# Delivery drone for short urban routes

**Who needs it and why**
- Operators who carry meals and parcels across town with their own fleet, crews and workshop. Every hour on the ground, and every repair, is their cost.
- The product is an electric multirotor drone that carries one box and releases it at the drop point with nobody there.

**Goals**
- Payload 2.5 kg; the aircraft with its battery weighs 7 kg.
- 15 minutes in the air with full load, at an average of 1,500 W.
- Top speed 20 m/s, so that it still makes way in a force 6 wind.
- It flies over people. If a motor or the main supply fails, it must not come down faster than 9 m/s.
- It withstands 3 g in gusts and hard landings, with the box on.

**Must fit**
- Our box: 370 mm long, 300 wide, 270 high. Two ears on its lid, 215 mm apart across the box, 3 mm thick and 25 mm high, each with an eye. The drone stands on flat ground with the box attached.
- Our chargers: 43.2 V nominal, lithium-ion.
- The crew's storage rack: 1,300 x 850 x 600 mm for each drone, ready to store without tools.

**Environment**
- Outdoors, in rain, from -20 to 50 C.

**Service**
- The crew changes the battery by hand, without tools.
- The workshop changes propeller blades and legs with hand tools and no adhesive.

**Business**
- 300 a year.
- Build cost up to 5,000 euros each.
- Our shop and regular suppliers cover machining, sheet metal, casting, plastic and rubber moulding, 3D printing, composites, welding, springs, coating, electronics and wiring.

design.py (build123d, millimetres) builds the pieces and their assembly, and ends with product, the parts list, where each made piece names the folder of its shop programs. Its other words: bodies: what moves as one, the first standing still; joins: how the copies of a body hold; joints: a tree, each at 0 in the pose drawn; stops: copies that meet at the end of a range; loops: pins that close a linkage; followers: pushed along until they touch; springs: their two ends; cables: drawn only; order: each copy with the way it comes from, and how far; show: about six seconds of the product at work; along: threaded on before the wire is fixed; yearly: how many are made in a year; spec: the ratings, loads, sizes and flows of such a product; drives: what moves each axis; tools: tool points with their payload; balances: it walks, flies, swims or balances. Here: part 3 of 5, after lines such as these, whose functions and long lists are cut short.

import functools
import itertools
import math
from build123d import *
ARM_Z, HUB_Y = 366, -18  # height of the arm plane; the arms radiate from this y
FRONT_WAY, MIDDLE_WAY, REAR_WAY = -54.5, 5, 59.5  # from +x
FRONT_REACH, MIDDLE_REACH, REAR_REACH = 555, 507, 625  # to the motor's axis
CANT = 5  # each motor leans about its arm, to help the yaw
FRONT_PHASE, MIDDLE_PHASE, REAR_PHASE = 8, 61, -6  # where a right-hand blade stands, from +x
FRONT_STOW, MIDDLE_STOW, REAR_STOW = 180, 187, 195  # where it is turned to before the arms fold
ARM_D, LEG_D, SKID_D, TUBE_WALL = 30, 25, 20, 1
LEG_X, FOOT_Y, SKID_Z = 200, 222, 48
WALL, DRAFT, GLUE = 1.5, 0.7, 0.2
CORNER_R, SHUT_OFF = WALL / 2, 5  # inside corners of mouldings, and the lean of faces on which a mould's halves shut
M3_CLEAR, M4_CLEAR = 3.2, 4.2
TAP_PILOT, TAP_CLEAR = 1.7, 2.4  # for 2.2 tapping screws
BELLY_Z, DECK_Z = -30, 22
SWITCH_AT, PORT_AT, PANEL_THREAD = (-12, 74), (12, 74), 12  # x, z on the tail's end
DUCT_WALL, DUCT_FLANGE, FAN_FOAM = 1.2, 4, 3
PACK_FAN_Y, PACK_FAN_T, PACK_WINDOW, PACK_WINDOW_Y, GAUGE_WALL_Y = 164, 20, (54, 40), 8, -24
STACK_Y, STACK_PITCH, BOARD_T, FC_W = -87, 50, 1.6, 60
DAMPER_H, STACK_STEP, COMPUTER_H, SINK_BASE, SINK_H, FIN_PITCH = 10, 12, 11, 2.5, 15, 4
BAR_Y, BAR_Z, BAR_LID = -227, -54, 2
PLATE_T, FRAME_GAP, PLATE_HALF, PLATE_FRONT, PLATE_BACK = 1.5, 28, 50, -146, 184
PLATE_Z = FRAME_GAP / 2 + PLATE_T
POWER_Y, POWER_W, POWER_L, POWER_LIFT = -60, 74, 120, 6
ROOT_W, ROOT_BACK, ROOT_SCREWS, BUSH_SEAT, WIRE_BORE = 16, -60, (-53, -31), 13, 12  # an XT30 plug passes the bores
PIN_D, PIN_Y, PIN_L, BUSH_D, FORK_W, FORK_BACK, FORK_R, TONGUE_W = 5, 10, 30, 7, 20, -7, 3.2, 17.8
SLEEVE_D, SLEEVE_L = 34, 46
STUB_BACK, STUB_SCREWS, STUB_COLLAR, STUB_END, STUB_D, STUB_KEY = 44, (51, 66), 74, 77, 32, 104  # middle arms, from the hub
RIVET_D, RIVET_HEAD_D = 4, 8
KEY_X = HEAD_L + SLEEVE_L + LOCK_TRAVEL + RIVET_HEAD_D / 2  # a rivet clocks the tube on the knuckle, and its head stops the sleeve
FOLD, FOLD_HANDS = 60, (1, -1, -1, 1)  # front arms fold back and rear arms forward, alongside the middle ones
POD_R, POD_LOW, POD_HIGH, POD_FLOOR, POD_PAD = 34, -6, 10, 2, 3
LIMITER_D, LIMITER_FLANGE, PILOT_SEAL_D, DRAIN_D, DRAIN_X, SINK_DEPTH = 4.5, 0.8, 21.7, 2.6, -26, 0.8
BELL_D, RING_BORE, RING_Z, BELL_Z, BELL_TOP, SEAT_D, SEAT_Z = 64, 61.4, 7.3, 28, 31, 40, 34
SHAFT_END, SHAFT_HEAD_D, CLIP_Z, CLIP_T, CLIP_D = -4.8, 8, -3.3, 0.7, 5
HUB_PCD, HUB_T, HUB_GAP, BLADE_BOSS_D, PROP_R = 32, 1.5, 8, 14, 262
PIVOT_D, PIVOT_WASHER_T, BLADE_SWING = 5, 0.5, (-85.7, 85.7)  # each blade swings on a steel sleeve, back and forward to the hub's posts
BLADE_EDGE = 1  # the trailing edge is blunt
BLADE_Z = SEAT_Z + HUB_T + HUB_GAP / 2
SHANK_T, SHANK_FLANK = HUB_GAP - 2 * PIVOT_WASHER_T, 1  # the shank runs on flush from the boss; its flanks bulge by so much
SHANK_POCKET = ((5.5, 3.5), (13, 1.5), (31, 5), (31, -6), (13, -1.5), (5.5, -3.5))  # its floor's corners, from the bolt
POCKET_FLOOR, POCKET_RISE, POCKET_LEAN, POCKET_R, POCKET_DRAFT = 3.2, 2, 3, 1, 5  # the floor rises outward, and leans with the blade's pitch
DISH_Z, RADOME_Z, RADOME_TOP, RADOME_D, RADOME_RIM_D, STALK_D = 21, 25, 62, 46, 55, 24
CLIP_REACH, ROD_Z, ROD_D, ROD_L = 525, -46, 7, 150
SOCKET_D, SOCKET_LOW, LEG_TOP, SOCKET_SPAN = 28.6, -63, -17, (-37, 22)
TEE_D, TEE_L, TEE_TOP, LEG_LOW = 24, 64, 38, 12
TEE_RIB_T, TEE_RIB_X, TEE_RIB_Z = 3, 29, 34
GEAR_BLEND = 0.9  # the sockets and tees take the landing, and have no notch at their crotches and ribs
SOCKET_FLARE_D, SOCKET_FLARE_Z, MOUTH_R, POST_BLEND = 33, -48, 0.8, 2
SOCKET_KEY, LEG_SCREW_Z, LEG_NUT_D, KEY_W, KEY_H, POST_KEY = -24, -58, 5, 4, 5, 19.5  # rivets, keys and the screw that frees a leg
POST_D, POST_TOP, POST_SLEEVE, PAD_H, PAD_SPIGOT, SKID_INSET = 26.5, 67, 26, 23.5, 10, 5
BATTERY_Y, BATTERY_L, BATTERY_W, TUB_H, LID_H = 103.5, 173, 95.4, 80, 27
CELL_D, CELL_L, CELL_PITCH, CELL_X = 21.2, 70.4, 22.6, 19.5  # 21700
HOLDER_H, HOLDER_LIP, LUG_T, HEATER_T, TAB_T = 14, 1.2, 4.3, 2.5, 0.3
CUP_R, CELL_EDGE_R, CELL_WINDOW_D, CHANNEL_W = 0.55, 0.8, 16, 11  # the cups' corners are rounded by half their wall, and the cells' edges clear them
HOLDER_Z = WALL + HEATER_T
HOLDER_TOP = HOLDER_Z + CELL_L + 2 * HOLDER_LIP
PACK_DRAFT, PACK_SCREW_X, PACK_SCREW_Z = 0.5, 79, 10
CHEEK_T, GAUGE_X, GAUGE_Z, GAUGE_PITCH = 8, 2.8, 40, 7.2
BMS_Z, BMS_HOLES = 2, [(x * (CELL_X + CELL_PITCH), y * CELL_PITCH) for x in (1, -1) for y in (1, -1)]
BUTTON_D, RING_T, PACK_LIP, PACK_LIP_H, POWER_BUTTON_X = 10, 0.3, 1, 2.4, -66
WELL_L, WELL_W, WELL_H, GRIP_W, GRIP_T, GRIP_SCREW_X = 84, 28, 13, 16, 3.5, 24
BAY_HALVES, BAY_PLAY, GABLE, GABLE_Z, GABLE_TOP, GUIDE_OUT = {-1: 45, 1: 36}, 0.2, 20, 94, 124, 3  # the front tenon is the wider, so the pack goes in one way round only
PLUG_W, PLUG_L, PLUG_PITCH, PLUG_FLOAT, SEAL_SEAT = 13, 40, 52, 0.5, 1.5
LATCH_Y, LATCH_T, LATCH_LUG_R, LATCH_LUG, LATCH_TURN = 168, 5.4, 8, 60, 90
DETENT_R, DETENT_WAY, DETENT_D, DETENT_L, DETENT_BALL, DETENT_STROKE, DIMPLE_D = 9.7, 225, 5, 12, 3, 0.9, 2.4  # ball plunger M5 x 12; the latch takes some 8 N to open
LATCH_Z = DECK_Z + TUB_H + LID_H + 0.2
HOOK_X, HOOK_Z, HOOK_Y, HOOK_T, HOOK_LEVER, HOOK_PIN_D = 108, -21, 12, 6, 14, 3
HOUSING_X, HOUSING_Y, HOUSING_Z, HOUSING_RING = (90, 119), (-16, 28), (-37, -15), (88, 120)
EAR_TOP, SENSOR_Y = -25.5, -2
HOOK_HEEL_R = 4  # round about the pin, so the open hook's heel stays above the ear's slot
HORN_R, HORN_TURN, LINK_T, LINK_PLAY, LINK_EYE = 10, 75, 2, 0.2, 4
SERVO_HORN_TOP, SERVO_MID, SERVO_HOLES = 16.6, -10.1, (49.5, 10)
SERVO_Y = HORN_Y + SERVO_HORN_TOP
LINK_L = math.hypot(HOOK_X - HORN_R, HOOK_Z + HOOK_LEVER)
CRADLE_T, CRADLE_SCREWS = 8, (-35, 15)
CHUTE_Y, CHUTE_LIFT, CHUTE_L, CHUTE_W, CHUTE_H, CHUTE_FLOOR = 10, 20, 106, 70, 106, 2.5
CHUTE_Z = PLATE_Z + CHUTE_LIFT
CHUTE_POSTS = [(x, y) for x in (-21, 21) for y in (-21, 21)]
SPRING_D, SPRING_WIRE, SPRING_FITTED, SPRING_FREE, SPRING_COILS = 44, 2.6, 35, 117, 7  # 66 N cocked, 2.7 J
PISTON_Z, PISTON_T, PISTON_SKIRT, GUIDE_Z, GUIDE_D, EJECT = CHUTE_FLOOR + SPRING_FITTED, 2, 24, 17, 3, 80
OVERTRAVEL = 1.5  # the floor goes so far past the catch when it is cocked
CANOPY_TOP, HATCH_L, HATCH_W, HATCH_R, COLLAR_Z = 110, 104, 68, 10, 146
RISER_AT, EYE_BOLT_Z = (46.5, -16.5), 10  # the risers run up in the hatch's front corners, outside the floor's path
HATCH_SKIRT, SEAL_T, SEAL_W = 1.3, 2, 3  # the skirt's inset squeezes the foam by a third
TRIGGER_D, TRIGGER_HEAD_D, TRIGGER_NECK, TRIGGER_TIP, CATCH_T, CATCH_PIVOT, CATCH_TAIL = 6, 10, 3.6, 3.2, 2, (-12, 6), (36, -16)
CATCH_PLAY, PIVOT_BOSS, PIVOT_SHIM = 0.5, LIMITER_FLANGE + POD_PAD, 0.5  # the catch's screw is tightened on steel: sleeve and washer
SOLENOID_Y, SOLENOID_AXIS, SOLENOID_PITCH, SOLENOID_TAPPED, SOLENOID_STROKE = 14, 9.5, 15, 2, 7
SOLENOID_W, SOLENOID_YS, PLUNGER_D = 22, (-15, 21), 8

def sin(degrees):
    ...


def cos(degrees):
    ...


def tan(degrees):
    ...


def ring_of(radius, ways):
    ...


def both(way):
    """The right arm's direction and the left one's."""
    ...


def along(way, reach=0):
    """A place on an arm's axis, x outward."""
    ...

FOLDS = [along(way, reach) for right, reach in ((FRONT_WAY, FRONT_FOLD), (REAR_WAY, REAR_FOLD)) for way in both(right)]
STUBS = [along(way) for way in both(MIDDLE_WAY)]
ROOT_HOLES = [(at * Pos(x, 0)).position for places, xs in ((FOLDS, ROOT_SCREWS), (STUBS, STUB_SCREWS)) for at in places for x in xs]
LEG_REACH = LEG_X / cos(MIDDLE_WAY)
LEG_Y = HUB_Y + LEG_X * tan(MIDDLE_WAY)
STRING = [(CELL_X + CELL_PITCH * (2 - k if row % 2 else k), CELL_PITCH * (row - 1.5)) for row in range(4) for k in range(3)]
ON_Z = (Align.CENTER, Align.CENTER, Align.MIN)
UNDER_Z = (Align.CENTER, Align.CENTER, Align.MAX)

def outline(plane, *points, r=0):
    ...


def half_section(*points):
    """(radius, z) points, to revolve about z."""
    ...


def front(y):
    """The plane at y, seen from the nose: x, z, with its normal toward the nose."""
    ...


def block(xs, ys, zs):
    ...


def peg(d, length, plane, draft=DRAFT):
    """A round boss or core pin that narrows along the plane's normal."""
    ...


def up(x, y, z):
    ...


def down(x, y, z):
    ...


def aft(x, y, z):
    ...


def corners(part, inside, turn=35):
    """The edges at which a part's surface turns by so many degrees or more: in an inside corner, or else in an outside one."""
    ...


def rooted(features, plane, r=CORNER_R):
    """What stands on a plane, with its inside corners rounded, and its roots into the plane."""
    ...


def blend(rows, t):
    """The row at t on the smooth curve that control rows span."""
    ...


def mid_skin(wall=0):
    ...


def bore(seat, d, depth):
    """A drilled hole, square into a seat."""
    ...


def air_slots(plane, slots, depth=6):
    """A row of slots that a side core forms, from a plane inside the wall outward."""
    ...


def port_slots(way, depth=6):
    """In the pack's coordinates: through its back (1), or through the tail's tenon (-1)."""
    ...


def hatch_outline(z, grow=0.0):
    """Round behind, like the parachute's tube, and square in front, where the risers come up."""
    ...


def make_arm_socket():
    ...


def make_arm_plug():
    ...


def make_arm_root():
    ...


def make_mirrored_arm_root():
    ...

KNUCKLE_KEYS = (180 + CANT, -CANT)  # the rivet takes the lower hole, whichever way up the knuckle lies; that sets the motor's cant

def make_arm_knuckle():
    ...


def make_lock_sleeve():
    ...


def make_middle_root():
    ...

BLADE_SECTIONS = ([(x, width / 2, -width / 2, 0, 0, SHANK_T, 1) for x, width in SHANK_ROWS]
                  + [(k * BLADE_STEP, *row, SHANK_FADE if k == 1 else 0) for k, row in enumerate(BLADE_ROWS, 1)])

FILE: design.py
def aerofoil(k, hand):
    """Control points of the kth section's nose, face, trailing edge and back: a cambered foil, sheared to its pitch, that fills out into the shank. hand 1 turns anticlockwise, seen from above."""
    x, lead, trail, high, low, thick, square = BLADE_SECTIONS[k]
    chord, h = lead - trail, thick / 2
    fore, rear, e, camber = blend(((0.35 * chord, BLADE_EDGE / 2, BLADE_EDGE / 2, 0.04 * chord), (SHANK_FLANK, SHANK_FLANK, h, 0)), square)
    crest, heel = lead - fore, trail + rear
    nose, knee, end = crest + fore / 0.75, crest - 0.6 * (crest - trail), heel - rear / 0.75
    curves = (((crest, camber + h), (nose, camber + h), (nose, camber - h), (crest, camber - h)), ((crest, camber - h), (knee, camber - h), (heel, -e)),
              ((heel, -e), (end, -e), (end, e), (heel, e)), ((heel, e), (knee, camber + h), (crest, camber + h)))
    return [[(HUB_PCD / 2 + x, hand * y, z + low + (high - low) * (y - trail) / chord - camber / 2) for y, z in curve] for curve in curves]


def shank_pocket(hand):
    floor = Plane((HUB_PCD / 2, 0, POCKET_FLOOR - SHANK_T / 2)).rotated((hand * POCKET_LEAN, -POCKET_RISE, 0))
    with BuildPart() as pocket:
        extrude(outline(floor, *[(x, hand * y) for x, y in SHANK_POCKET[::-hand]], r=1.5 * POCKET_R), amount=SHANK_T, taper=-POCKET_DRAFT)
        fillet(faces().sort_by(Axis.Z)[0].edges(), POCKET_R)
    return pocket.part

def make_blade(hand):
    sections = [Face(Wire([Edge.make_bezier(*points) for points in aerofoil(k, hand)])) for k in range(len(BLADE_SECTIONS))]
    with BuildPart() as blade:
        loft(sections)
        revolve(split(sections[0], Plane.XZ, Keep.BOTTOM, mode=Mode.PRIVATE), Axis((HUB_PCD / 2, 0, 0), (0, 0, 1)), 180)
        add([shank_pocket(hand), peg(PIVOT_D + 0.2, HUB_GAP, up(HUB_PCD / 2, 0, -HUB_GAP / 2), 0)], mode=Mode.SUBTRACT)
    return blade.part


def make_anticlockwise_blade():
    return make_blade(1)


def make_clockwise_blade():
    return make_blade(-1)


# Antennas, drawn over the rivet hole of their pod

def make_antenna_base():
    r, stalk = RADOME_RIM_D / 2 - 1.5, STALK_D / 2
    with BuildPart() as base:
        revolve(half_section((0, 9), (stalk, 9), (stalk, DISH_Z - 2), (stalk + 2, DISH_Z), (r - 3, DISH_Z + 1.5), (r, RADOME_Z), (r - 1.2, RADOME_Z), (r - 1.2, RADOME_Z + 1.5), (r - 3, RADOME_Z + 1.5),
                             (r - 3, RADOME_Z - 1), (stalk - 2, RADOME_Z - 1), (stalk - 2, DISH_Z - 2), (0, DISH_Z - 2)), Axis.Z)
        add(peg(SLEEVE_D + 0.04, 2 * STALK_D, Plane.YZ.offset(-STALK_D), 0), mode=Mode.SUBTRACT)  # the saddle
        add(peg(RIVET_D - 0.1, 4, up(0, 0, ARM_D / 2 - TUBE_WALL), 0))  # a hollow spigot keys pod and tube
        add(peg(2.4, DISH_Z, up(0, 0, 0), 0), mode=Mode.SUBTRACT)  # the leads' crimped contacts pass it, and take their housings on the bench
        for side in (1, -1):  # a vent on each side of the stalk
            add([peg(2.4, 4.5, Plane((0, side * stalk, DISH_Z - 4.2), z_dir=(0, -side, 0)), 0), peg(2, 3, up(0, side * (stalk - 3.3), DISH_Z - 4.2), 0)], mode=Mode.SUBTRACT)
    return base.part


def radome_section(wall):
    rim, r, low = RADOME_RIM_D / 2 - wall, RADOME_D / 2 - wall, RADOME_Z - bool(wall)
    with BuildSketch(Plane.XZ) as section:
        Polygon((0, low), (rim - 1.1 * bool(wall), low), (rim - 0.1 - 1.1 * bool(wall), RADOME_Z + 4 - wall), (r, RADOME_Z + 7.5 - wall), (r - 1.8, RADOME_TOP - wall), (0, RADOME_TOP - wall), align=None)
        fillet(section.vertices().group_by(Axis.Y)[-1].sort_by(Axis.X)[-1], 3.5 - wall)
        for corner, radius in (((r, RADOME_Z + 7.5 - wall), 4 + wall), ((rim, RADOME_Z + 4 - wall), 3 - wall)):  # the skirt blends into the dome and rounds into the rim
            fillet(section.vertices().sort_by_distance(corner)[0], radius)
    return section.sketch


def make_radome():
    with BuildPart() as radome:
        revolve(radome_section(0), Axis.Z)
        revolve(radome_section(WALL), Axis.Z, mode=Mode.SUBTRACT)
    return radome.part


def make_satellite_antenna():
    with BuildPart() as antenna:
        revolve(half_section((0, 0), (20, 0), (20, 1.6), (13, 1.6), (13, 32), (0, 32)), Axis.Z)
    return antenna.part


def make_aerial_clip():
    with BuildPart() as clip:
        with BuildSketch(Plane.YZ):
            Circle(ARM_D / 2 + WALL)
            Polygon((-5, -ARM_D / 2), (-3.5, ROD_Z), (0, ROD_Z - 11), (3.5, ROD_Z), (5, -ARM_D / 2), align=None)
            with Locations((0, ROD_Z)):
                Circle(ROD_D / 2 + 1.8)
                Circle(ROD_D / 2 + GLUE, mode=Mode.SUBTRACT)
            Circle(ARM_D / 2 + GLUE, mode=Mode.SUBTRACT)
        extrude(amount=5, both=True)
        add(peg(3, -ROD_Z, down(0, 0, 0), 0), mode=Mode.SUBTRACT)  # the lead's way
    return clip.part


def make_aerial():
    with BuildPart() as aerial:
        Cylinder(ROD_D / 2, ROD_L)
        fillet(aerial.edges().filter_by(GeomType.CIRCLE), 2.5)
    return aerial.part


# Legs

def cross_cores(d, xs):
    """The two cores of a bore along x, which meet at x = 0."""
    return [peg(d + GLUE + 2 * abs(x) * tan(0.5), abs(x), Plane((x, 0, 0), z_dir=(-x, 0, 0)), 0.5) for x in xs]


def leg_core(mouth, floor, neck):
    """The core of a leg's socket along z, and its narrower end, which opens into the cross bore. It leaves two keys, and four flats without draft that guide the tube."""
    way = 1 if mouth > 0 else -1
    with BuildPart() as core:
        revolve(half_section((0, mouth), (LEG_D / 2 + GLUE / 2 + abs(mouth - floor) * tan(0.5), mouth), (LEG_D / 2 + GLUE / 2, floor), (neck / 2, floor), (neck / 2 - 0.2, 0), (0, 0)), Axis.Z)
        Box(LEG_D + 0.1, LEG_D + 0.1, 2 * abs(mouth), mode=Mode.INTERSECT)
        with BuildSketch(Plane.XY.offset(floor)):
            with GridLocations(1, LEG_D + 1.5, 1, 2):
                Rectangle(KEY_W, 4)
        extrude(amount=way * KEY_H, taper=DRAFT, mode=Mode.SUBTRACT)
    return core.part


LEG_SCREW_SEAT = Plane((-SOCKET_D / 2, 0, LEG_SCREW_Z), z_dir=(-1, 0, 0))
SKID_KEY_SEATS = [down(x, 0, -TEE_D / 2) for x in (0, POST_KEY)]  # under the tee, and under a post's sleeve


def mouths(builder, *ends):
    """The rims of a fitting's end faces, each the first or the last along an axis."""
    return [edge for axis, k in ends for edge in builder.faces().filter_by(GeomType.PLANE).sort_by(axis)[k].edges()]


def make_leg_socket(drilled=True):
    start, end = SOCKET_SPAN
    with BuildPart() as socket:
        add(peg(SLEEVE_D, end - start, Plane.YZ.offset(start), 0))
        revolve(half_section((0, 0), (SOCKET_FLARE_D / 2, 0), (SOCKET_D / 2, SOCKET_FLARE_Z), (SOCKET_D / 2, SOCKET_LOW), (0, SOCKET_LOW)), Axis.Z)  # it flares toward the arm
        fillet(corners(socket.part, True, 10), GEAR_BLEND + 0.6)
        fillet(mouths(socket, (Axis.X, 0), (Axis.X, -1), (Axis.Z, 0)), MOUTH_R)
        extrude(outline(Plane.XZ, (start + 1, -ARM_D / 2), (-LEG_D / 2, SOCKET_LOW + 9), (-LEG_D / 2, -ARM_D / 2)), amount=1.25, both=True)  # the gusset, inboard
        fillet(corners(socket.part, inside=True), GEAR_BLEND)
        add(cross_cores(ARM_D, SOCKET_SPAN), mode=Mode.SUBTRACT)
        add(leg_core(SOCKET_LOW, LEG_TOP, LEG_D - 2.5), mode=Mode.SUBTRACT)
        add(peg(RIVET_D + 0.1, SLEEVE_D, aft(SOCKET_KEY, -SLEEVE_D / 2, 0), 0), mode=Mode.SUBTRACT)
        if drilled:
            add(bore(LEG_SCREW_SEAT, M3_CLEAR, 3), mode=Mode.SUBTRACT)
    return socket.part


def make_skid_tee(drilled=True):
    with BuildPart() as tee:
        add(peg(TEE_D, TEE_L, Plane.YZ.offset(-TEE_L / 2), 0))
        with BuildSketch(Plane.XZ) as upright:
            Polygon((0, 0), (TEE_D / 2 - 1, 0), (SOCKET_D / 2, LEG_LOW - 1), (SOCKET_D / 2, TEE_TOP), (0, TEE_TOP), align=None)
            fillet(upright.vertices().sort_by(Axis.Y)[2], 4)
        revolve(axis=Axis.Z)
        fillet(mouths(tee, (Axis.X, 0), (Axis.X, -1), (Axis.Z, -1)), MOUTH_R)
        with BuildSketch(Plane.XZ):  # a hollow-backed rib fore and aft
            with BuildLine():
                back = RadiusArc((TEE_RIB_X, TEE_D / 2 - 0.5), (SOCKET_D / 2 - 0.5, TEE_RIB_Z), 30)
                Polyline(back @ 1, (SOCKET_D / 2 - 0.5, TEE_D / 2 - 0.5), back @ 0)
            make_face()
            mirror(about=Plane.YZ)
        extrude(amount=TEE_RIB_T / 2, both=True)
        fillet(corners(tee.part, inside=True), GEAR_BLEND)
        add(cross_cores(SKID_D, (-TEE_L / 2, TEE_L / 2)), mode=Mode.SUBTRACT)
        add(leg_core(TEE_TOP, LEG_LOW, SKID_D - 2), mode=Mode.SUBTRACT)
        if drilled:
            add(bore(SKID_KEY_SEATS[0], RIVET_D + 0.1, 3), mode=Mode.SUBTRACT)
    return tee.part


def post_core():
    with BuildPart() as core:
        add(peg(POST_D - 3.2, POST_TOP - PAD_H - 2, up(0, 0, PAD_H - SKID_Z), 0.5))
        fillet(core.faces().sort_by(Axis.Z)[-1].edges(), 1)
    return core.part


def make_foot_post(drilled=True):
    """About the skid's axis, which comes in from +x."""
    with BuildPart() as post:
        add(peg(POST_D, POST_TOP - PAD_H, up(0, 0, PAD_H - SKID_Z), 0))
        fillet(post.faces().sort_by(Axis.Z)[-1].edges(), 1.5)
        add(peg(TEE_D, POST_SLEEVE, Plane.YZ, 0))
        fillet(post.edges().filter_by(GeomType.BSPLINE), POST_BLEND)
        fillet(mouths(post, (Axis.X, -1)), MOUTH_R)
        add(post_core(), mode=Mode.SUBTRACT)
        add(cross_cores(SKID_D, (POST_SLEEVE,)), mode=Mode.SUBTRACT)
        if drilled:
            add(bore(SKID_KEY_SEATS[1], RIVET_D + 0.1, 3), mode=Mode.SUBTRACT)
    return post.part


def make_foot_pad():
    r, spigot, top = POST_D / 2, POST_D / 2 - 1.65, PAD_H + PAD_SPIGOT
    with BuildPart() as pad:
        revolve(half_section((0, 0), (r - 0.1, 0), (r, PAD_H), (spigot, PAD_H), (spigot - 0.1, top - 1), (spigot - 1, top), (r - 4.5, top), (r - 5, 5), (0, 5)), Axis.Z)  # hollow
        fillet(pad.faces().sort_by(Axis.Z)[0].edges(), 2.5)
        add(peg(2.5, 5, up(0, 0, 0), 0), mode=Mode.SUBTRACT)  # drains the leg
    return pad.part


# Battery, drawn from the middle of its underside: two strings of twelve cells in a bonded case.
# The holders' flanges are sealed to tub and cells, and keep tabs, plug and manager dry. Between them the tail's fan blows 4 l/s down the middle, out across both strings and aft through the cheeks.
# That takes 3.3 W/K: the cells rise 9 K in a loaded hover, and 18 K in a quarter of an hour at 1500 W (73 W of loss), to 68 C at the hottest against their limit of 80

def pack_plan(z, inset=0.0):
    """The tub's outline at z; it widens upward by its draft."""
    grow = z * tan(PACK_DRAFT) - inset
    with BuildSketch(Plane.XY.offset(z)) as plan:
        RectangleRounded(BATTERY_L + 2 * grow, BATTERY_W + 2 * grow, 3 + grow)
    return plan.sketch


def pack_seats():
    """The screws that hold the cell holders, on the tub's front and back."""
    return [Plane((x, side * (BATTERY_W / 2 + z * tan(PACK_DRAFT)), z), z_dir=(0, side, 0))
            for x in (PACK_SCREW_X, -PACK_SCREW_X) for side in (-1, 1) for z in (HOLDER_Z + PACK_SCREW_Z, HOLDER_TOP - PACK_SCREW_Z)]


def gauge_seats():
    return [Plane((side * (BATTERY_L / 2 + 1), -30, HOLDER_TOP - HOLDER_H / 2), z_dir=(side, 0, 0)) for side in (1, -1)]


def pack_window(side, depth=6):
    """In an end wall, under its cheek; its sill lies on the lower holder's flange, so that water drains too."""
    length, height = PACK_WINDOW
    return air_slots(Plane((side * (BATTERY_L / 2 - 3), PACK_WINDOW_Y, HOLDER_Z + HOLDER_H + height / 2), x_dir=(0, 0, 1), z_dir=(side, 0, 0)), (height, length / 2 - 2, length / 2 + 2, 2), depth)


def make_battery_tub(drilled=True):
    with BuildPart() as tub:
        extrude(pack_plan(0), amount=TUB_H, taper=-PACK_DRAFT)
        for (end, half), side in itertools.product(BAY_HALVES.items(), (1, -1)):  # guides that straddle the covers' tenons
            loft([outline(Plane.XY.offset(z), *[(side * (half + BAY_PLAY + x), end * (BATTERY_W / 2 + y)) for x, y in ((-lean, -0.5), (1.2 + lean, -0.5), (1.2 + lean, GUIDE_OUT + lean), (-lean, GUIDE_OUT + lean))])
                  for z in (0, TUB_H) for lean in [z * tan(PACK_DRAFT)]], ruled=True)
        with BuildPart(mode=Mode.SUBTRACT) as room:
            extrude(pack_plan(WALL, WALL), amount=TUB_H, taper=-PACK_DRAFT)
            fillet(room.edges().group_by(Axis.Z)[0], CORNER_R)
        Box(PLUG_W + 0.2, PLUG_L + 0.2, WALL, align=ON_Z, mode=Mode.SUBTRACT)
        add([port_slots(1), pack_window(1), pack_window(-1)], mode=Mode.SUBTRACT)
        if drilled:
            add([bore(seat, TAP_CLEAR, 3) for seat in pack_seats()] + [bore(seat, 4, 3) for seat in gauge_seats()], mode=Mode.SUBTRACT)
    return tub.part


@functools.cache
def lid_skin(wall=0):
    """The lid; with a wall, the room inside it, which goes on through the lip."""
    inset, low = wall * (1 + (0.05 + PACK_LIP) / WALL), -PACK_LIP_H * bool(wall)
    with BuildPart() as skin:
        extrude(Pos(0, 0, -TUB_H) * pack_plan(TUB_H + low, inset), amount=LID_H - wall - low, taper=DRAFT)
        fillet(skin.faces().sort_by(Axis.Z)[-1].edges(), CORNER_R if wall else 3)
        with BuildSketch(Plane.XY.offset(LID_H)):  # two finger wells, with the grip between them
            with GridLocations(1, WELL_W + GRIP_W, 1, 2):
                RectangleRounded(WELL_L + 2 * wall, WELL_W + 2 * wall, 7 + wall)
        extrude(amount=-WELL_H - wall, taper=2, mode=Mode.SUBTRACT)
        fillet(corners(skin.part, inside=True), CORNER_R + wall)
        fillet(corners(skin.part, inside=False).group_by(Axis.Z)[-1], CORNER_R + (not wall) * WALL / 2)
    return skin.part


def grip_pilots(d=2.3):
    return [peg(d, 8, down(side * GRIP_SCREW_X, 0, LID_H), 0) for side in (1, -1)]


def make_battery_lid():
    with BuildPart() as lid:
        add(lid_skin())
        extrude(Pos(0, 0, -TUB_H) * pack_plan(TUB_H, WALL + 0.05), amount=-PACK_LIP_H, taper=PACK_DRAFT)  # the lip that is bonded into the tub
        add(lid_skin(WALL), mode=Mode.SUBTRACT)
        add(rooted([peg(6.2, 8.5, down(side * GRIP_SCREW_X, 0, LID_H - 1)) for side in (1, -1)], down(0, 0, LID_H - WALL)))
        add([*grip_pilots(), peg(PANEL_THREAD + 0.2, WALL, down(POWER_BUTTON_X, 0, LID_H), 0)], mode=Mode.SUBTRACT)
    return lid.part


def make_battery_grip():
    """Overhangs both finger wells, so that the fingers hook under it."""
    with BuildPart() as grip:
        with BuildSketch():
            RectangleRounded(WELL_L - 10, GRIP_W + 12, 6)
        extrude(amount=GRIP_T)
        fillet(grip.edges().filter_by(Plane.XY), 1.2)
        add([peg(d, GRIP_T, up(side * GRIP_SCREW_X, 0, z), 0) for side in (1, -1) for d, z in ((M3_CLEAR, 0), (6.2, GRIP_T - 1))], mode=Mode.SUBTRACT)
    return grip.part


def make_battery_cheek():
    """From the tub's end wall, x outward, about its middle."""
    w, h = BATTERY_W - 3, TUB_H - 2
    with BuildPart() as cheek:
        for wall, mode in ((0, Mode.ADD), (DUCT_WALL, Mode.SUBTRACT)):
            with BuildPart(mode=mode):
                with BuildSketch(front(w / 2 + wall)):  # it is open aft, where the cooling air and any rain leave
                    with BuildLine():
                        bulge = ThreePointArc((CHEEK_T - 2 - wall, wall - h / 2), (CHEEK_T - wall, 0), (CHEEK_T - 2 - wall, h / 2 - wall))
                        Polyline(bulge @ 1, (0, h / 2 - wall), (0, wall - h / 2), bulge @ 0)
                    make_face()
                extrude(amount=w, dir=(0, -1, 0))
                if not wall:
                    fillet(faces().filter_by(GeomType.CYLINDER)[0].edges().sort_by(Axis.Y)[:3], 1.4)
        add([peg(3, 3, aft(GAUGE_X, -w / 2 - 1.5, (k - 1.5) * GAUGE_PITCH), 0) for k in range(4)], mode=Mode.SUBTRACT)
        screen = ((0, 3 - h / 2), (CHEEK_T - 2.3, 3 - h / 2), (CHEEK_T - 0.6, 0), (CHEEK_T - 2.3, h / 2 - 3), (0, h / 2 - 3))
        extrude(outline(front(GAUGE_WALL_Y), *screen), amount=DUCT_WALL / 2, both=True)  # a wall screens the gauge from the cooling air; the pack breathes and drains past its ends
        add([block((0, CHEEK_T - 1), (GAUGE_WALL_Y, w / 2), (z - 0.8, z + 0.8)) for z in (h / 6, -h / 6)])  # two vanes carry the skin
    return cheek.part


def make_gauge():
    """Four lamps along y, looking down through a wall under z = 0."""
    with BuildPart() as gauge:
        Box(4.4, 4 * GAUGE_PITCH, 2, align=ON_Z)
        with GridLocations(1, GAUGE_PITCH, 1, 4):
            Cylinder(1.2, 1.6, align=UNDER_Z)
    return gauge.part


def flange_level(upper):
    return HOLDER_TOP - HOLDER_H if upper else HOLDER_Z + HOLDER_H


def holder_half(upper):
    """How far a holder's lugs reach: to the tub's wall at their height."""
    return BATTERY_W / 2 - WALL - 0.03 + flange_level(upper) * tan(PACK_DRAFT)


MANAGER_POST = TUB_H + BMS_Z - HOLDER_TOP


def tab_channels():
    """Where the tabs pass from cell to cell, under the cups' walls."""
    with BuildPart() as channels:
        with BuildSketch():
            with Locations(*[(CELL_X + CELL_PITCH, y) for _, y in STRING[::3]]):
                Rectangle(2 * CELL_PITCH, CHANNEL_W)
            with Locations((CELL_X, 0), (CELL_X + 2 * CELL_PITCH, 0)):
                Rectangle(CHANNEL_W, 3 * CELL_PITCH)
        extrude(amount=HOLDER_LIP + CUP_R)
    return channels.part


def make_cell_holder(upper, drilled=True):
    lug, flange = holder_half(upper) - LUG_T / 2, Pos(0, 0, HOLDER_H - flange_level(upper)) * pack_plan(flange_level(upper), WALL + GLUE)
    with BuildPart() as holder:
        with BuildSketch(Plane.XY.offset(HOLDER_H)):  # lugs for the tub's screws
            with Locations(*[(PACK_SCREW_X - 3, side * lug) for side in (1, -1)]):
                Rectangle(13, LUG_T)
        lugs = extrude(amount=-HOLDER_H, taper=DRAFT)
        with BuildPart():  # the cups and their flange, with notches for the leads that rise between the strings
            add(rooted([lugs, *[peg(CELL_D + 2.7, HOLDER_H, down(x, y, HOLDER_H)) for x, y in STRING]], down(0, 0, HOLDER_H - HOLDER_LIP), CUP_R))
            extrude(flange, amount=-HOLDER_H, taper=DRAFT, mode=Mode.INTERSECT)
            extrude(flange, amount=-HOLDER_LIP, taper=DRAFT)
            split(bisect_by=Plane.YZ.offset(GLUE / 2))
            with BuildSketch():
                for x, y, d in (*PLUG_LEADS, *STRING_LEADS[3:]):
                    with Locations((0, -y if upper else y)):
                        SlotCenterToCenter(2 * x, d + 0.6) if x else Circle(d / 2 + 0.3)
            extrude(amount=HOLDER_H, mode=Mode.SUBTRACT)
        with BuildPart(mode=Mode.SUBTRACT) as bores:
            add([peg(CELL_D + 0.55, HOLDER_H - HOLDER_LIP, down(x, y, HOLDER_H)) for x, y in STRING])
            fillet(bores.edges().group_by(Axis.Z)[0], CUP_R)
        add([tab_channels(), *[peg(CELL_WINDOW_D, HOLDER_LIP, up(x, y, 0), 0) for x, y in STRING]], mode=Mode.SUBTRACT)  # windows over the cells' ends
        if upper:  # posts for the manager
            add([peg(5, MANAGER_POST, down(x, y, 0)) for x, y in BMS_HOLES[:2]])
            add([peg(TAP_PILOT, MANAGER_POST + 0.3, up(x, y, -MANAGER_POST), 0) for x, y in BMS_HOLES[:2]], mode=Mode.SUBTRACT)
        if drilled:
            add([peg(TAP_PILOT, 6, aft(PACK_SCREW_X, side * lug - 3, PACK_SCREW_Z), 0) for side in (1, -1)], mode=Mode.SUBTRACT)
    return holder.part


def make_cell():
    """Its plus button is on top, inside the insulating ring."""
    with BuildPart() as cell:
        Cylinder(CELL_D / 2, CELL_L - RING_T, align=ON_Z)
        fillet(cell.edges().filter_by(GeomType.CIRCLE), CELL_EDGE_R)
        Cylinder(BUTTON_D / 2, CELL_L, align=ON_Z)
    return cell.part


def make_slab(length, width, thickness):
    with BuildPart() as slab:
        Box(length, width, thickness, align=ON_Z)
    return slab.part


# The leads of the plug, and of one string (minus, plus, balancing, heater): x, y, diameter
PLUG_LEADS = ((0, -12, 4.4), (0, 12, 4.4), (0, 0, 2))
STRING_LEADS = ((*STRING[0], 3.2), (*STRING[-1], 3.2), (CELL_X + 1.5 * CELL_PITCH, STRING[0][1], 1.6), (3, 30, 1.2), (3, 34, 1.2))


def make_battery_manager():
    """It sits on the cell holders. All leads rise through its eyelets and are soldered from above, before the lid goes on."""
    with BuildPart() as manager:
        with BuildSketch():
            RectangleRounded(122, 78, 3)
            for x, y, d in [*PLUG_LEADS, *[(side * x, side * y, d) for side in (1, -1) for x, y, d in STRING_LEADS]]:
                with Locations((x, y)):
                    Circle(d / 2 + 0.1, mode=Mode.SUBTRACT)
            with Locations(*BMS_HOLES):
                Circle(TAP_CLEAR / 2, mode=Mode.SUBTRACT)
        extrude(amount=BOARD_T)
        with Locations((0, 0, BOARD_T)):
            with GridLocations(44, 1, 2, 1):
                Box(28, 50, 6, align=ON_Z)
    return manager.part


def make_battery_plug():
    """From the tub's underside: a hood round six sprung jaws."""
    with BuildPart() as plug:
        Box(PLUG_W, PLUG_L, 16, align=ON_Z)
        with Locations((0, 0, WALL)):
            Box(PLUG_W + 1.6, PLUG_L + 14, 2, align=ON_Z)
        with GridLocations(1, 6, 1, 6):
            Box(8.2, 1.1, 9, align=ON_Z, mode=Mode.SUBTRACT)
        with BuildSketch():  # lead-ins
            with GridLocations(1, 6, 1, 6):
                Rectangle(10.6, 3.5)
        extrude(amount=1.2, taper=45, mode=Mode.SUBTRACT)
    return plug.part


def make_battery_socket():
    """From the upper plate: six blades on a floating base."""
    high = DECK_Z - PLATE_Z - 0.3
    with BuildPart() as socket:
        Box(PLUG_W + 2, PLUG_PITCH + 8, high, align=ON_Z)
        Box(PLUG_W - 3, 34, 5, align=UNDER_Z)
        with Locations((0, 0, high)):
            with GridLocations(1, 6, 1, 6):
                Box(8, 1, 8, align=ON_Z)
        add([peg(3, high, up(0, side * PLUG_PITCH / 2, 0), 0) for side in (1, -1)], mode=Mode.SUBTRACT)
    return socket.part


DETENT_AT = ring_of(DETENT_R, [DETENT_WAY])[0]


def make_battery_latch():
    """A quarter-turn lever that lies over the lid; a lug in its groove stops it at both ends, and a ball plunger keeps it there."""
    with BuildPart() as latch:
        with BuildSketch():
            Circle(11.5)
            with Locations((0, -16)):
                SlotOverall(40, 15, rotation=90)
        extrude(amount=LATCH_T)
        fillet(latch.faces().sort_by(Axis.Z)[-1].edges(), 1)
        with BuildSketch(Plane.XY.offset(LATCH_T)):  # thumb rib
            with Locations((0, -21)):
                SlotOverall(24, 4, rotation=90)
        extrude(amount=5)
        add(peg(2 * DETENT_D, DETENT_L, up(*DETENT_AT, 0), 0))
        add(peg(DETENT_D - 0.7, DETENT_L, up(*DETENT_AT, 0), 0), mode=Mode.SUBTRACT)  # the plunger forms its thread in the nylon, which locks it
        with BuildSketch():
            SlotArc(Edge.make_circle(LATCH_LUG_R, start_angle=90 - LATCH_TURN + 1, end_angle=90 + LATCH_LUG - 1), 3.3)
        extrude(amount=2.4, mode=Mode.SUBTRACT)
        add(peg(4.3, LATCH_T, up(0, 0, 0), 0), mode=Mode.SUBTRACT)
    return latch.part


def make_detent_body():
    """Its nose on z = 0; the ball stands out below."""
    with BuildPart() as body:
        Cylinder(DETENT_D / 2, DETENT_L, align=ON_Z)
        Cylinder(DETENT_BALL / 2 + 0.05, 0.6 * DETENT_L, align=ON_Z, mode=Mode.SUBTRACT)
        with Locations((0, 0, DETENT_L)):
            Box(DETENT_D, 0.8, 0.9, align=UNDER_Z, mode=Mode.SUBTRACT)
    return body.part


BALL_Z = DETENT_BALL / 2 / sin(45) - DIMPLE_D / 2  # its centre, over the dimple's mouth


def make_detent_ball():
    with BuildPart() as ball:
        with Locations((0, 0, BALL_Z)):
            Sphere(DETENT_BALL / 2)
    return ball.part


# Cargo latch: an ear of the box rises into each housing, and the hook's lip passes through its eye, right under the pivot

@functools.cache
def make_right_housing():
    sleeve = Plane(along(MIDDLE_WAY, HOUSING_RING[0]).position, z_dir=(cos(MIDDLE_WAY), sin(MIDDLE_WAY), 0))
    (inner, outer), (fore, back), (low, high) = HOUSING_X, HOUSING_Y, HOUSING_Z
    with BuildPart() as housing:
        add(block(HOUSING_X, HOUSING_Y, HOUSING_Z))
        fillet(housing.edges().filter_by(Axis.Z), 3)
        add(peg(SLEEVE_D, HOUSING_RING[1] - HOUSING_RING[0], sleeve, 0))
        add(peg(ARM_D + 2 * GLUE, 40, sleeve.offset(-2), 0), mode=Mode.SUBTRACT)
        extrude(outline(front(back - 3), (HOOK_X - 5, low), (HOOK_X + 4, low), (HOOK_X + 1.5, low + 3), (HOOK_X + 1.5, EAR_TOP), (HOOK_X - 2.5, EAR_TOP), (HOOK_X - 2.5, low + 3)),
                amount=back - fore - 6, dir=(0, -1, 0), mode=Mode.SUBTRACT)  # the ear's slot
        add(block((inner + 4, outer), (HOOK_Y - 0.2, HOOK_Y + HOOK_T + 0.2), (low, high)), mode=Mode.SUBTRACT)  # the hook's slot
        add([block(xs, (fore + 2, HOOK_Y - 3), (low, EAR_TOP + 5)) for xs in ((inner + 2, HOOK_X - 7), (HOOK_X + 5.5, outer - 2))], mode=Mode.SUBTRACT)  # pockets
        add(block((inner, HOOK_X + 2.2), (SENSOR_Y - 4.2, SENSOR_Y + 4.2), (EAR_TOP - 1.5, EAR_TOP + 6.6)), mode=Mode.SUBTRACT)  # the box sensor's way in
        add(peg(HOOK_PIN_D - 0.05, 22, aft(HOOK_X, back - 22, HOOK_Z), 0), mode=Mode.SUBTRACT)
        add(along(MIDDLE_WAY) * peg(RIVET_D + 0.1, SLEEVE_D, aft(STUB_KEY, 0, 0), 0), mode=Mode.SUBTRACT)  # the rivet that sets it along and about the arm
    return housing.part


def make_left_housing():
    with BuildPart() as housing:
        add(mirror(make_right_housing(), Plane.YZ, mode=Mode.PRIVATE))
    return housing.part


def make_cargo_hook():
    with BuildPart() as hook:
        with BuildSketch():
            Polygon((-3.5, HOOK_LEVER + 3.8), (-4.2, -4), (4.5, -4), (4.5, -11), (-3.6, -11), (-1.2, -15), (9, -15), (9, -1), (4.2, 4), (3.5, HOOK_LEVER + 3.8), align=None)
            fillet(vertices().sort_by(Axis.X)[1:], 0.8)
            fillet(vertices().sort_by(Axis.X)[0], HOOK_HEEL_R)
            Circle(HOOK_PIN_D / 2 + 0.025, mode=Mode.SUBTRACT)
            with Locations((0, HOOK_LEVER)):
                Circle(1.5, mode=Mode.SUBTRACT)  # M3
        extrude(amount=HOOK_T)
    return hook.part


def make_cargo_link():
    with BuildPart() as link:
        with BuildSketch():
            Rectangle(LINK_L, 4, align=(Align.MIN, Align.CENTER))
            with Locations((0, 0), (LINK_L, 0)):
                Circle(LINK_EYE)
                Circle(2.1, mode=Mode.SUBTRACT)
        extrude(amount=LINK_T)
    return link.part


SERVO_EARS = [(SERVO_MID + x * SERVO_HOLES[0] / 2, y * SERVO_HOLES[1] / 2) for x in (1, -1) for y in (1, -1)]


def make_servo_cradle():
    low = -FRAME_GAP / 2
    with BuildPart() as cradle:
        add(block((SERVO_MID - 28.5, SERVO_MID + 28.5), (0, CRADLE_T), (low, 10)))
        add(block((SERVO_MID - 20.5, SERVO_MID + 20.5), (0, CRADLE_T), (-10.3, 10)), mode=Mode.SUBTRACT)
        add([peg(2.3, CRADLE_T, aft(x, 0, z), 0) for x, z in SERVO_EARS], mode=Mode.SUBTRACT)
        add([peg(TAP_PILOT, 6, up(x, CRADLE_T / 2, low), 0) for x in CRADLE_SCREWS], mode=Mode.SUBTRACT)
    return cradle.part


def make_servo_case():
    with BuildPart() as case:
        with BuildSketch(Plane.XY.offset(-26.7)):
            with Locations((SERVO_MID, 0)):
                RectangleRounded(40.4, 20, 1)
        extrude(amount=36.7)
        with BuildSketch():
            with Locations((SERVO_MID, 0)):
                RectangleRounded(54.5, 20, 1.6)
            with Locations(*SERVO_EARS):
                Circle(1.6, mode=Mode.SUBTRACT)
        extrude(amount=2.5)
        add(peg(13, 1.6, up(0, 0, 10), 0))
        add(peg(6, 2, down(0, 0, 11.6), 0), mode=Mode.SUBTRACT)
    return case.part


def make_servo_horn():
    """The output spline with its two-armed horn."""
    with BuildPart() as horn:
        add(peg(5.9, SERVO_HORN_TOP - 9.6, up(0, 0, 9.6), 0))
        with BuildSketch(Plane.XY.offset(SERVO_HORN_TOP)):
            Circle(5)
            SlotCenterToCenter(2 * HORN_R, 7)
            with GridLocations(2 * HORN_R, 1, 2, 1):
                Circle(1.5, mode=Mode.SUBTRACT)
        extrude(amount=-4)
    return horn.part


def make_box_sensor():
    """Its plunger hangs in the housing's slot, where the ear of a box presses it."""
    with BuildPart() as sensor:
        Box(5.3, 8.2, 6.5, align=ON_Z)
        Cylinder(1, 1.2, align=UNDER_Z)
    return sensor.part


# Parachute: a spring drives a guided floor up the tube when a solenoid pulls the catch out of the floor's notched pin

def chute_plan(z, inset=0.0):
    grow = z * tan(DRAFT) - inset
    with BuildSketch(Plane.XY.offset(z)) as plan:
        SlotOverall(CHUTE_L + 2 * grow, CHUTE_W + 2 * grow)
    return plan.sketch


def guide_slots(side, length=16):
    """One end's slot for the guide pin and its lightening windows, which a side core forms."""
    with BuildPart() as cut:
        with BuildSketch(Plane.YZ.offset(side * 40)):
            with Locations((0, GUIDE_Z + (EJECT - OVERTRAVEL) / 2)):
                SlotCenterToCenter(EJECT + OVERTRAVEL - 0.4, GUIDE_D + 0.4, rotation=90)
            with Locations((0, GUIDE_Z + EJECT / 2 + 2)):
                with GridLocations(26, 28, 2, 3):
                    RectangleRounded(13, 22, 5)
        extrude(amount=side * length)
    return cut.part


SOLENOID_SCREWS = [(CATCH_TAIL[0], SOLENOID_Y + side * SOLENOID_PITCH / 2) for side in (1, -1)]


def spring_seat(z, height, hub_d):
    """A ring that centres the spring, with four ribs to a hub; they spare the plastic the creep of a spring that stays cocked."""
    with BuildPart() as seat:
        with BuildSketch(Plane.XY.offset(z)):
            Circle(SPRING_D / 2 - 2.8)
            Circle(SPRING_D / 2 - 4.3, mode=Mode.SUBTRACT)
            Circle(hub_d / 2)
            with PolarLocations(0, 2, angular_range=180):
                Rectangle(SPRING_D - 7, 1.5)
        extrude(amount=height)
    return seat.part


def make_parachute_tube():
    """The guide pins crush the ends of their slots, so the tube is replaced after a firing."""
    with BuildPart() as tube:
        extrude(chute_plan(0), amount=CHUTE_H, taper=-DRAFT)
        fillet(tube.edges().group_by(Axis.Z)[0], CHUTE_FLOOR)
        with BuildPart(mode=Mode.SUBTRACT) as room:
            extrude(chute_plan(CHUTE_FLOOR, WALL), amount=CHUTE_H, taper=-DRAFT)
            fillet(room.edges().group_by(Axis.Z)[0], CHUTE_FLOOR - WALL)
        add([spring_seat(CHUTE_FLOOR, 3, 10), peg(9.5, PIVOT_BOSS - CHUTE_FLOOR, up(*CATCH_PIVOT, CHUTE_FLOOR))])
        add([peg(LIMITER_D, PIVOT_BOSS, up(*CATCH_PIVOT, 0), 0), peg(7.3, LIMITER_FLANGE, up(*CATCH_PIVOT, 0))], mode=Mode.SUBTRACT)  # the pivot's sleeve, whose flange lies flush
        add(peg(TRIGGER_D + 0.3, CHUTE_FLOOR + 3, up(0, 0, 0), 0), mode=Mode.SUBTRACT)
        add([peg(M3_CLEAR, CHUTE_FLOOR, up(x, y, 0), 0) for x, y in (*CHUTE_POSTS, *SOLENOID_SCREWS)], mode=Mode.SUBTRACT)
        add([guide_slots(side) for side in (1, -1)], mode=Mode.SUBTRACT)
    return tube.part


def make_parachute_floor():
    low, inset, reach = PISTON_Z - PISTON_SKIRT, WALL + 0.4, CHUTE_L / 2 - WALL
    with BuildPart() as floor:
        extrude(Pos(0, 0, low) * chute_plan(0, inset), amount=PISTON_SKIRT + PISTON_T)
        extrude(Pos(0, 0, low) * chute_plan(0, inset + 1.2), amount=PISTON_SKIRT, mode=Mode.SUBTRACT)
        add([block(xs, (-4, 4), (low, PISTON_Z)) for xs in ((reach - 9, reach - 1), (1 - reach, 9 - reach))])
        add(spring_seat(PISTON_Z, -6, 16))
        add(peg(12, 8, down(0, 0, PISTON_Z), 0))
        add(peg(TRIGGER_D - 0.06, 12, down(0, 0, PISTON_Z + PISTON_T), 0), mode=Mode.SUBTRACT)
        add(peg(TRIGGER_HEAD_D + 0.4, 1.5, down(0, 0, PISTON_Z + PISTON_T), 0), mode=Mode.SUBTRACT)
        add(peg(TRIGGER_D + 0.6, 0.8, down(0, 0, PISTON_Z + PISTON_T - 1.5), 30), mode=Mode.SUBTRACT)  # lead-in
        add([peg(d, PISTON_T, up(x, y, PISTON_Z), 0) for d, holes in ((6.6, CHUTE_POSTS + SOLENOID_SCREWS), (8.4, [CATCH_PIVOT])) for x, y in holes], mode=Mode.SUBTRACT)  # vents, and the driver's ways
        add([peg(GUIDE_D - 0.05, 8, Plane((side * (reach - 7), 0, GUIDE_Z), z_dir=(side, 0, 0)), 0) for side in (1, -1)], mode=Mode.SUBTRACT)
    return floor.part

def make_trigger_pin():
    r, top, neck, high = TRIGGER_D / 2, PISTON_Z + PISTON_T, TRIGGER_NECK / 2, OVERTRAVEL + 0.5
    with BuildPart() as pin:  # the cone pushes the catch aside when the floor is cocked
        revolve(half_section((0, -CATCH_T - 4), (TRIGGER_TIP / 2, -CATCH_T - 4), (r, -CATCH_T - 1.5), (r, -CATCH_T), (neck, -CATCH_T), (neck, high), (r, high), (r, top - 1.5),
                             (TRIGGER_HEAD_D / 2, top - 1.5), (TRIGGER_HEAD_D / 2, top), (0, top)), Axis.Z)
    return pin.part


def make_trigger_catch():
    (px, py), (tx, ty), edge = CATCH_PIVOT, CATCH_TAIL, TRIGGER_NECK / 2
    with BuildPart() as catch:
        with BuildSketch():
            Polygon((px - 5, py - 4.2), (px - 5, py + 5), (6, py + 5), (tx - 12, ty + 7), (tx + 5, ty + 4), (tx + 5, ty - 4), (tx - 8, ty - 4), (tx - 17, ty + 3), (7, edge), align=None)
            fillet(vertices(), 2)
            with Locations(CATCH_PIVOT):
                Circle(2.1, mode=Mode.SUBTRACT)
            with Locations((tx - 1, ty)):
                SlotCenterToCenter(4, 2.2, mode=Mode.SUBTRACT)
        extrude(amount=CATCH_T)
    return catch.part


def make_solenoid():
    """Its base on z = 0; the plunger is drawn in along +y."""
    (fore, back), half, high = SOLENOID_YS, SOLENOID_W / 2, 2 * SOLENOID_AXIS
    with BuildPart() as solenoid:
        add(block((-half, half), SOLENOID_YS, (0, high)))
        add([block(xs, (fore + 1.5, back - 1.5), (1.5, high - 1.5)) for xs in ((-half, 2 - half), (half - 2, half))], mode=Mode.SUBTRACT)
        add(peg(PLUNGER_D + 0.1, 26, aft(0, fore, SOLENOID_AXIS), 0), mode=Mode.SUBTRACT)
        add([peg(3, SOLENOID_TAPPED, up(0, side * SOLENOID_PITCH / 2, 0), 0) for side in (1, -1)], mode=Mode.SUBTRACT)
    return solenoid.part


PLUNGER_EYE = CATCH_TAIL[1] - SOLENOID_Y
PLUNGER_CLIP = PLUNGER_EYE + 3.5


def make_plunger():
    with BuildPart() as plunger:
        add(peg(PLUNGER_D, 11 - SOLENOID_STROKE - PLUNGER_EYE + 3, aft(0, PLUNGER_EYE - 3, SOLENOID_AXIS), 0))
        add(peg(PLUNGER_D + 3.5, 0.7, aft(0, PLUNGER_CLIP - 0.7, SOLENOID_AXIS), 0))  # the return spring's clip
        add(peg(2, SOLENOID_AXIS - 0.3, up(0, PLUNGER_EYE, 0.3), 0))  # cross pin
    return plunger.part


def make_canopy():
    with BuildPart() as canopy:
        extrude(Pos(0, 0, PISTON_Z + PISTON_T) * chute_plan(0, 4), amount=CANOPY_TOP - PISTON_Z - PISTON_T)
        fillet(canopy.edges().filter_by(lambda edge: edge.bounding_box().size.Z < 1), 5)
    return canopy.part


def hatch_band(outer, width, height):
    with BuildPart() as band:
        extrude(hatch_outline(COLLAR_Z, outer), amount=height)
        extrude(hatch_outline(COLLAR_Z, outer - width), amount=height, mode=Mode.SUBTRACT)
    return band.part


def make_parachute_hatch():
    with BuildPart() as hatch:
        extrude(hatch_outline(CHUTE_Z + CANOPY_TOP, -0.3), amount=20)
        add(mid_skin(), mode=Mode.INTERSECT)
        add(mid_skin(WALL), mode=Mode.SUBTRACT)
        with BuildPart():  # a collar, bonded to the canopy's bag, and a skirt for the seal
            revolve(Pos(0, CHUTE_Y) * half_section((18, CHUTE_Z + CANOPY_TOP), (22, CHUTE_Z + CANOPY_TOP), (22, CHUTE_Z + CANOPY_TOP + 1.2), (19.2, CHUTE_Z + CANOPY_TOP + 1.2), (19.2, 170), (18, 170)), Axis((0, CHUTE_Y, 0), (0, 0, 1)))
            add(hatch_band(-HATCH_SKIRT, 1.2, 20))
            add(mid_skin(WALL / 2), mode=Mode.INTERSECT)
    return hatch.part


def make_hatch_seal():
    """Keeps the rain out, and holds the hatch by some 18 N of friction."""
    return hatch_band(SEAL_T - HATCH_SKIRT, SEAL_T, SEAL_W)


# Standard parts

def make_ring(bore_d, d, height):
    with BuildPart() as ring:
        Cylinder(d / 2, height, align=ON_Z)
        if bore_d:
            Cylinder(bore_d / 2, height, align=ON_Z, mode=Mode.SUBTRACT)
    return ring.part


def make_screw(d, length, head_d, head_h, cross=False):
    with BuildPart() as screw:
        with BuildSketch(Plane.XZ):
            with BuildLine():
                dome = RadiusArc((head_d / 2, head_h * (0.55 if cross else 0.15)), (head_d * (0.32 if cross else 0.2), head_h), -head_d * 0.6)
                Polyline(dome @ 1, (0, head_h), (0, -length), (d * 0.38, -length), (d / 2, d * 0.12 - length), (d / 2, 0), (head_d / 2, 0), dome @ 0)
            make_face()
        revolve(axis=Axis.Z)
        with BuildSketch(Plane.XY.offset(head_h)):
            if cross:
                Rectangle(d, d / 4)
                Rectangle(d / 4, d)
            else:
                RegularPolygon(d * 0.32, 6, major_radius=False)
        extrude(amount=-0.6 * head_h, mode=Mode.SUBTRACT)
    return screw.part


def make_button_screw(d, length):
    return make_screw(d, length, 1.9 * d, 0.55 * d)


def make_tapping_screw(d, length):
    return make_screw(d, length, 1.9 * d, 0.83 * d, cross=True)


def make_shoulder_screw(shoulder, thread):
    with BuildPart() as screw:
        revolve(half_section((0, -thread), (1.5, -thread), (1.5, 0), (2, 0), (2, shoulder), (3.5, shoulder), (3.5, shoulder + 2), (0, shoulder + 2)), Axis.Z)
        with BuildSketch(Plane.XY.offset(shoulder + 2)):
            RegularPolygon(1, 6, major_radius=False)
        extrude(amount=-1.5, mode=Mode.SUBTRACT)
    return screw.part


def make_post(length, stud=0, rubber=False):
    """An M3 standoff, tapped through; or with a stud on top and tapped from below."""
    with BuildPart() as post:
        with BuildSketch():
            Circle(4) if rubber else RegularPolygon(2.75, 6, major_radius=False)
        extrude(amount=length)
        if stud:
            add(peg(3, stud, up(0, 0, length), 0))
        add(peg(3, length - 3 if stud else length, up(0, 0, 0), 0), mode=Mode.SUBTRACT)
    return post.part


def make_lock_nut():
    with BuildPart() as nut:
        with BuildSketch():
            RegularPolygon(2.75, 6, major_radius=False)
        extrude(amount=2.4)
        Cylinder(2.6, 4, align=ON_Z)
        Cylinder(1.5, 4, align=ON_Z, mode=Mode.SUBTRACT)
    return nut.part


def make_insert():
    with BuildPart() as insert:
        revolve(half_section((1.5, 0), (2, 0), (2, -6), (1.5, -6)), Axis.Z)
    return insert.part


def make_e_clip():
    with BuildPart() as clip:
        with BuildSketch():
            Circle(5.5)
            Circle(CLIP_D / 2, mode=Mode.SUBTRACT)
            Polygon((0, -2.05), (6, -3), (6, 3), (0, 2.05), align=None, mode=Mode.SUBTRACT)
        extrude(amount=CLIP_T)
    return clip.part


def make_bush():
    with BuildPart() as bush:
        revolve(half_section((PIN_D / 2 + 0.03, 1), (5, 1), (5, 0), (BUSH_D / 2, 0), (BUSH_D / 2, -5), (PIN_D / 2 + 0.03, -5)), Axis.Z)
    return bush.part


def make_lead_bush():
    seat, way = BUSH_SEAT / 2, BUSH_SEAT / 2 - 0.6
    with BuildPart() as bush:
        revolve(half_section((way + 0.4, 0.8), (seat + 0.7, 0.8), (seat + 0.7, 0), (seat, 0), (seat, -4), (way, -4), (way, 0.3)), Axis.Z)
    return bush.part


def make_limiter():
    r, hole = LIMITER_D / 2, M3_CLEAR / 2
    with BuildPart() as limiter:
        revolve(half_section((hole, LIMITER_FLANGE), (3.5, LIMITER_FLANGE), (3.5, 0), (r, 0), (r, -POD_PAD), (hole, -POD_PAD)), Axis.Z)
    return limiter.part


def make_drain_plug():
    r = DRAIN_D / 2 + 0.15
    with BuildPart() as plug:
        revolve(half_section((0, 0.8), (1.9, 0.8), (1.9, 0), (r, 0), (r, -2), (r - 0.4, -2.5), (0, -2.5)), Axis.Z)
    return plug.part


def make_eye_bolt():
    with BuildPart() as bolt:
        revolve(half_section((0, -8), (1.5, -8), (2, -7.5), (2, 0), (4.5, 0), (4.5, 2), (3, 4), (0, 4)), Axis.Z)
        with Locations((0, 0, EYE_BOLT_Z)):
            Torus(6, 2, rotation=(0, 90, 0))
    return bolt.part


def make_rivet_nut():
    """Its countersunk head lies flush in the leg."""
    r = LEG_NUT_D / 2
    with BuildPart() as nut:
        revolve(half_section((1.5, 0), (r + 0.5, 0), (r, -0.5), (r, -1.3), (r + 0.8, -1.5), (r + 0.8, -2.5), (r, -2.8), (r, -7), (1.5, -7)), Axis.Z)
    return nut.part


def make_o_ring(bore_d, cord):
    with BuildPart() as ring:
        Torus((bore_d + cord) / 2, cord / 2)
    return ring.part


def make_rivet(grip):
    r, head, tail = RIVET_D / 2, RIVET_HEAD_D / 2, -grip - 0.3
    with BuildPart() as rivet:
        revolve(half_section((1, 1.3), (2.5, 1.1), (head, 0.4), (head, 0), (r, 0), (r, tail), (2.7, tail - 0.1), (2.7, tail - 1.3), (r, tail - 2.7), (0, tail - 2.7), (0, tail - 1.7), (1, tail - 1.7)), Axis.Z)
    return rivet.part


# Places

BODY = Pos(0, 0, ARM_Z)
FLIP = Rot(180, 0, 0)
# Arms 1 to 6: front, middle, rear, each right then left. hand 1 turns anticlockwise from above; the order lets it yaw with most single motors out.
ARMS = [dict(way=way, reach=reach, hand=hand * side, upright=upright, phase=(phase - right) * side, stow=hand * (stow - phase) % 360)
        for right, reach, hand, upright, phase, stow in ((FRONT_WAY, FRONT_REACH, 1, False, FRONT_PHASE, FRONT_STOW), (MIDDLE_WAY, MIDDLE_REACH, 1, False, MIDDLE_PHASE, MIDDLE_STOW),
                                                         (REAR_WAY, REAR_REACH, -1, True, REAR_PHASE, REAR_STOW))
        for way, side in zip(both(right), (1, -1))]
FOLDING = (1, 2, 5, 6)
PODS = [BODY * along(arm["way"], arm["reach"]) * Rot(arm["hand"] * CANT + 180 * arm["upright"], 0, 0) for arm in ARMS]
MOTORS = [pod * Pos(0, 0, POD_LOW) * FLIP for pod in PODS]
ROTORS = [motor * Rot(0, 0, arm["phase"] if arm["upright"] else -arm["phase"]) for motor, arm in zip(MOTORS, ARMS)]
BLADES = [[rotor * Rot(0, 0, way) * Pos(0, 0, BLADE_Z) * Rot(0 if arm["upright"] else 180, 0, 0) for way in (0, 120, 240)] for rotor, arm in zip(ROTORS, ARMS)]
PIVOTS = [blade * Pos(HUB_PCD / 2, 0) for blades in BLADES for blade in blades]
HINGES = [BODY * at for at in FOLDS]
KNUCKLES = [at * Rot(90 - 90 * hand, 0, 0) for at, hand in zip(HINGES, FOLD_HANDS)]
KNUCKLE_RIVETS = [at * Pos(KEY_X, 0) * Rot(KNUCKLE_KEYS[hand < 0], 0, 0) * Pos(0, 0, ARM_D / 2) for at, hand in zip(KNUCKLES, FOLD_HANDS)]
HOUSING_RIVETS = [BODY * at * Pos(STUB_KEY, 0) * Rot(-90 * side, 0, 0) * Pos(0, 0, SLEEVE_D / 2) for at, side in zip(STUBS, (1, -1))]
SOCKETS = [BODY * along(way, LEG_REACH) for way in both(MIDDLE_WAY)]
SOCKET_RIVETS = [at * Pos(SOCKET_KEY, 0) * Rot(turn, 0, 0) * Pos(0, 0, SLEEVE_D / 2) for at in SOCKETS for turn in (90, -90)]
EYES = ROOT_HOLES[-4::2]  # the inner screws of the middle roots are the risers' eye bolts
CLIPS = [BODY * along(way, CLIP_REACH) for way in both(REAR_WAY)]
LEGS = [Pos(side * LEG_X, LEG_Y, SKID_Z) for side in (1, -1)]
SKIDS = [leg * Rot(0, 0, 90) for leg in LEGS]
FEET = [(leg.position.X, LEG_Y + end * FOOT_Y, end) for leg in LEGS for end in (-1, 1)]
BAR = BODY * Pos(0, BAR_Y, BAR_Z)
PACK = BODY * Pos(0, BATTERY_Y, DECK_Z)
STRINGS = [PACK, PACK * Rot(0, 0, 180)]
CELLS = [at * Pos(x, y, HOLDER_Z + HOLDER_LIP + CELL_L / 2) * Rot(0 if k % 2 else 180, 0, 0) * Pos(0, 0, -CELL_L / 2) for at in STRINGS for k, (x, y) in enumerate(STRING)]
POWER_BUTTON = PACK * Pos(POWER_BUTTON_X, 0, TUB_H + LID_H)
CHEEKS = [PACK * Pos(side * (BATTERY_L / 2 + TUB_H / 2 * tan(PACK_DRAFT)), 0, TUB_H / 2) * Rot(0, 90 - side * (90 - PACK_DRAFT), 0) for side in (1, -1)]
LATCH = BODY * Pos(0, LATCH_Y, LATCH_Z)
CHUTE = BODY * Pos(0, CHUTE_Y, CHUTE_Z)
SOLENOID = CHUTE * Pos(CATCH_TAIL[0], SOLENOID_Y) * Rot(0, 180, 0)
SERVO = BODY * front(SERVO_Y).location
STACK = BODY * Pos(0, STACK_Y, PLATE_Z)
*FC_ZS, TRIGGER_Z, COMPUTER_Z = (DAMPER_H + k * (BOARD_T + STACK_STEP) for k in range(4))
FAN_Z = COMPUTER_Z + COMPUTER_H + SINK_H
POWER_Z = POWER_LIFT - PLATE_Z
POWER_TOP = BODY * Pos(0, 0, POWER_Z + BOARD_T)
HUB_TOP = SEAT_Z + 2 * HUB_T + HUB_GAP


def blade_places(hand):
    return [at for blades, arm in zip(BLADES, ARMS) if arm["hand"] == hand for at in blades]


def tab_places():
    """The tabs join each string's cells in series, below and above in turn."""
    return [string * Pos((a[0] + b[0]) / 2, (a[1] + b[1]) / 2, HOLDER_Z + HOLDER_LIP + (CELL_L if k % 2 else -TAB_T)) * Rot(0, 0, 90 * (a[0] == b[0]))
            for string in STRINGS for k, (a, b) in enumerate(zip(STRING, STRING[1:]))]


def facing(x, y, z, way):
    """A place on the fuselage whose z axis points toward the nose (-1) or the tail (1)."""
    return BODY * Plane((x, y, z), x_dir=(1, 0, 0), z_dir=(0, way, 0)).location


if __name__ == "__main__":
    m3x4, m3x6, m3x8, m3x10, m3x16, m3x20, m3x25, m4x8 = (make_button_screw(d, length) for d, length in ((3, 4), (3, 6), (3, 8), (3, 10), (3, 16), (3, 20), (3, 25), (4, 8)))
    short_tapping, long_tapping, servo_screw, fan_screw = (make_tapping_screw(d, length) for d, length in ((2.2, 6.5), (2.2, 9.5), (2.9, 9.5), (2.9, 16)))
    camera_screw, link_screw, socket_screw = make_screw(2, 6, 4, 1.6, cross=True), make_shoulder_screw(LINK_T + LINK_PLAY, 4), make_shoulder_screw(PLATE_T + LINK_PLAY, 4)
    root, mirrored_root, knuckle, sleeve, middle_root = make_arm_root(), make_mirrored_arm_root(), make_arm_knuckle(), make_lock_sleeve(), make_middle_root()
    bush, hinge_pin, eye_bolt, arm_socket, arm_plug = make_bush(), make_ring(0, PIN_D, PIN_L), make_eye_bolt(), make_arm_socket(), make_arm_plug()
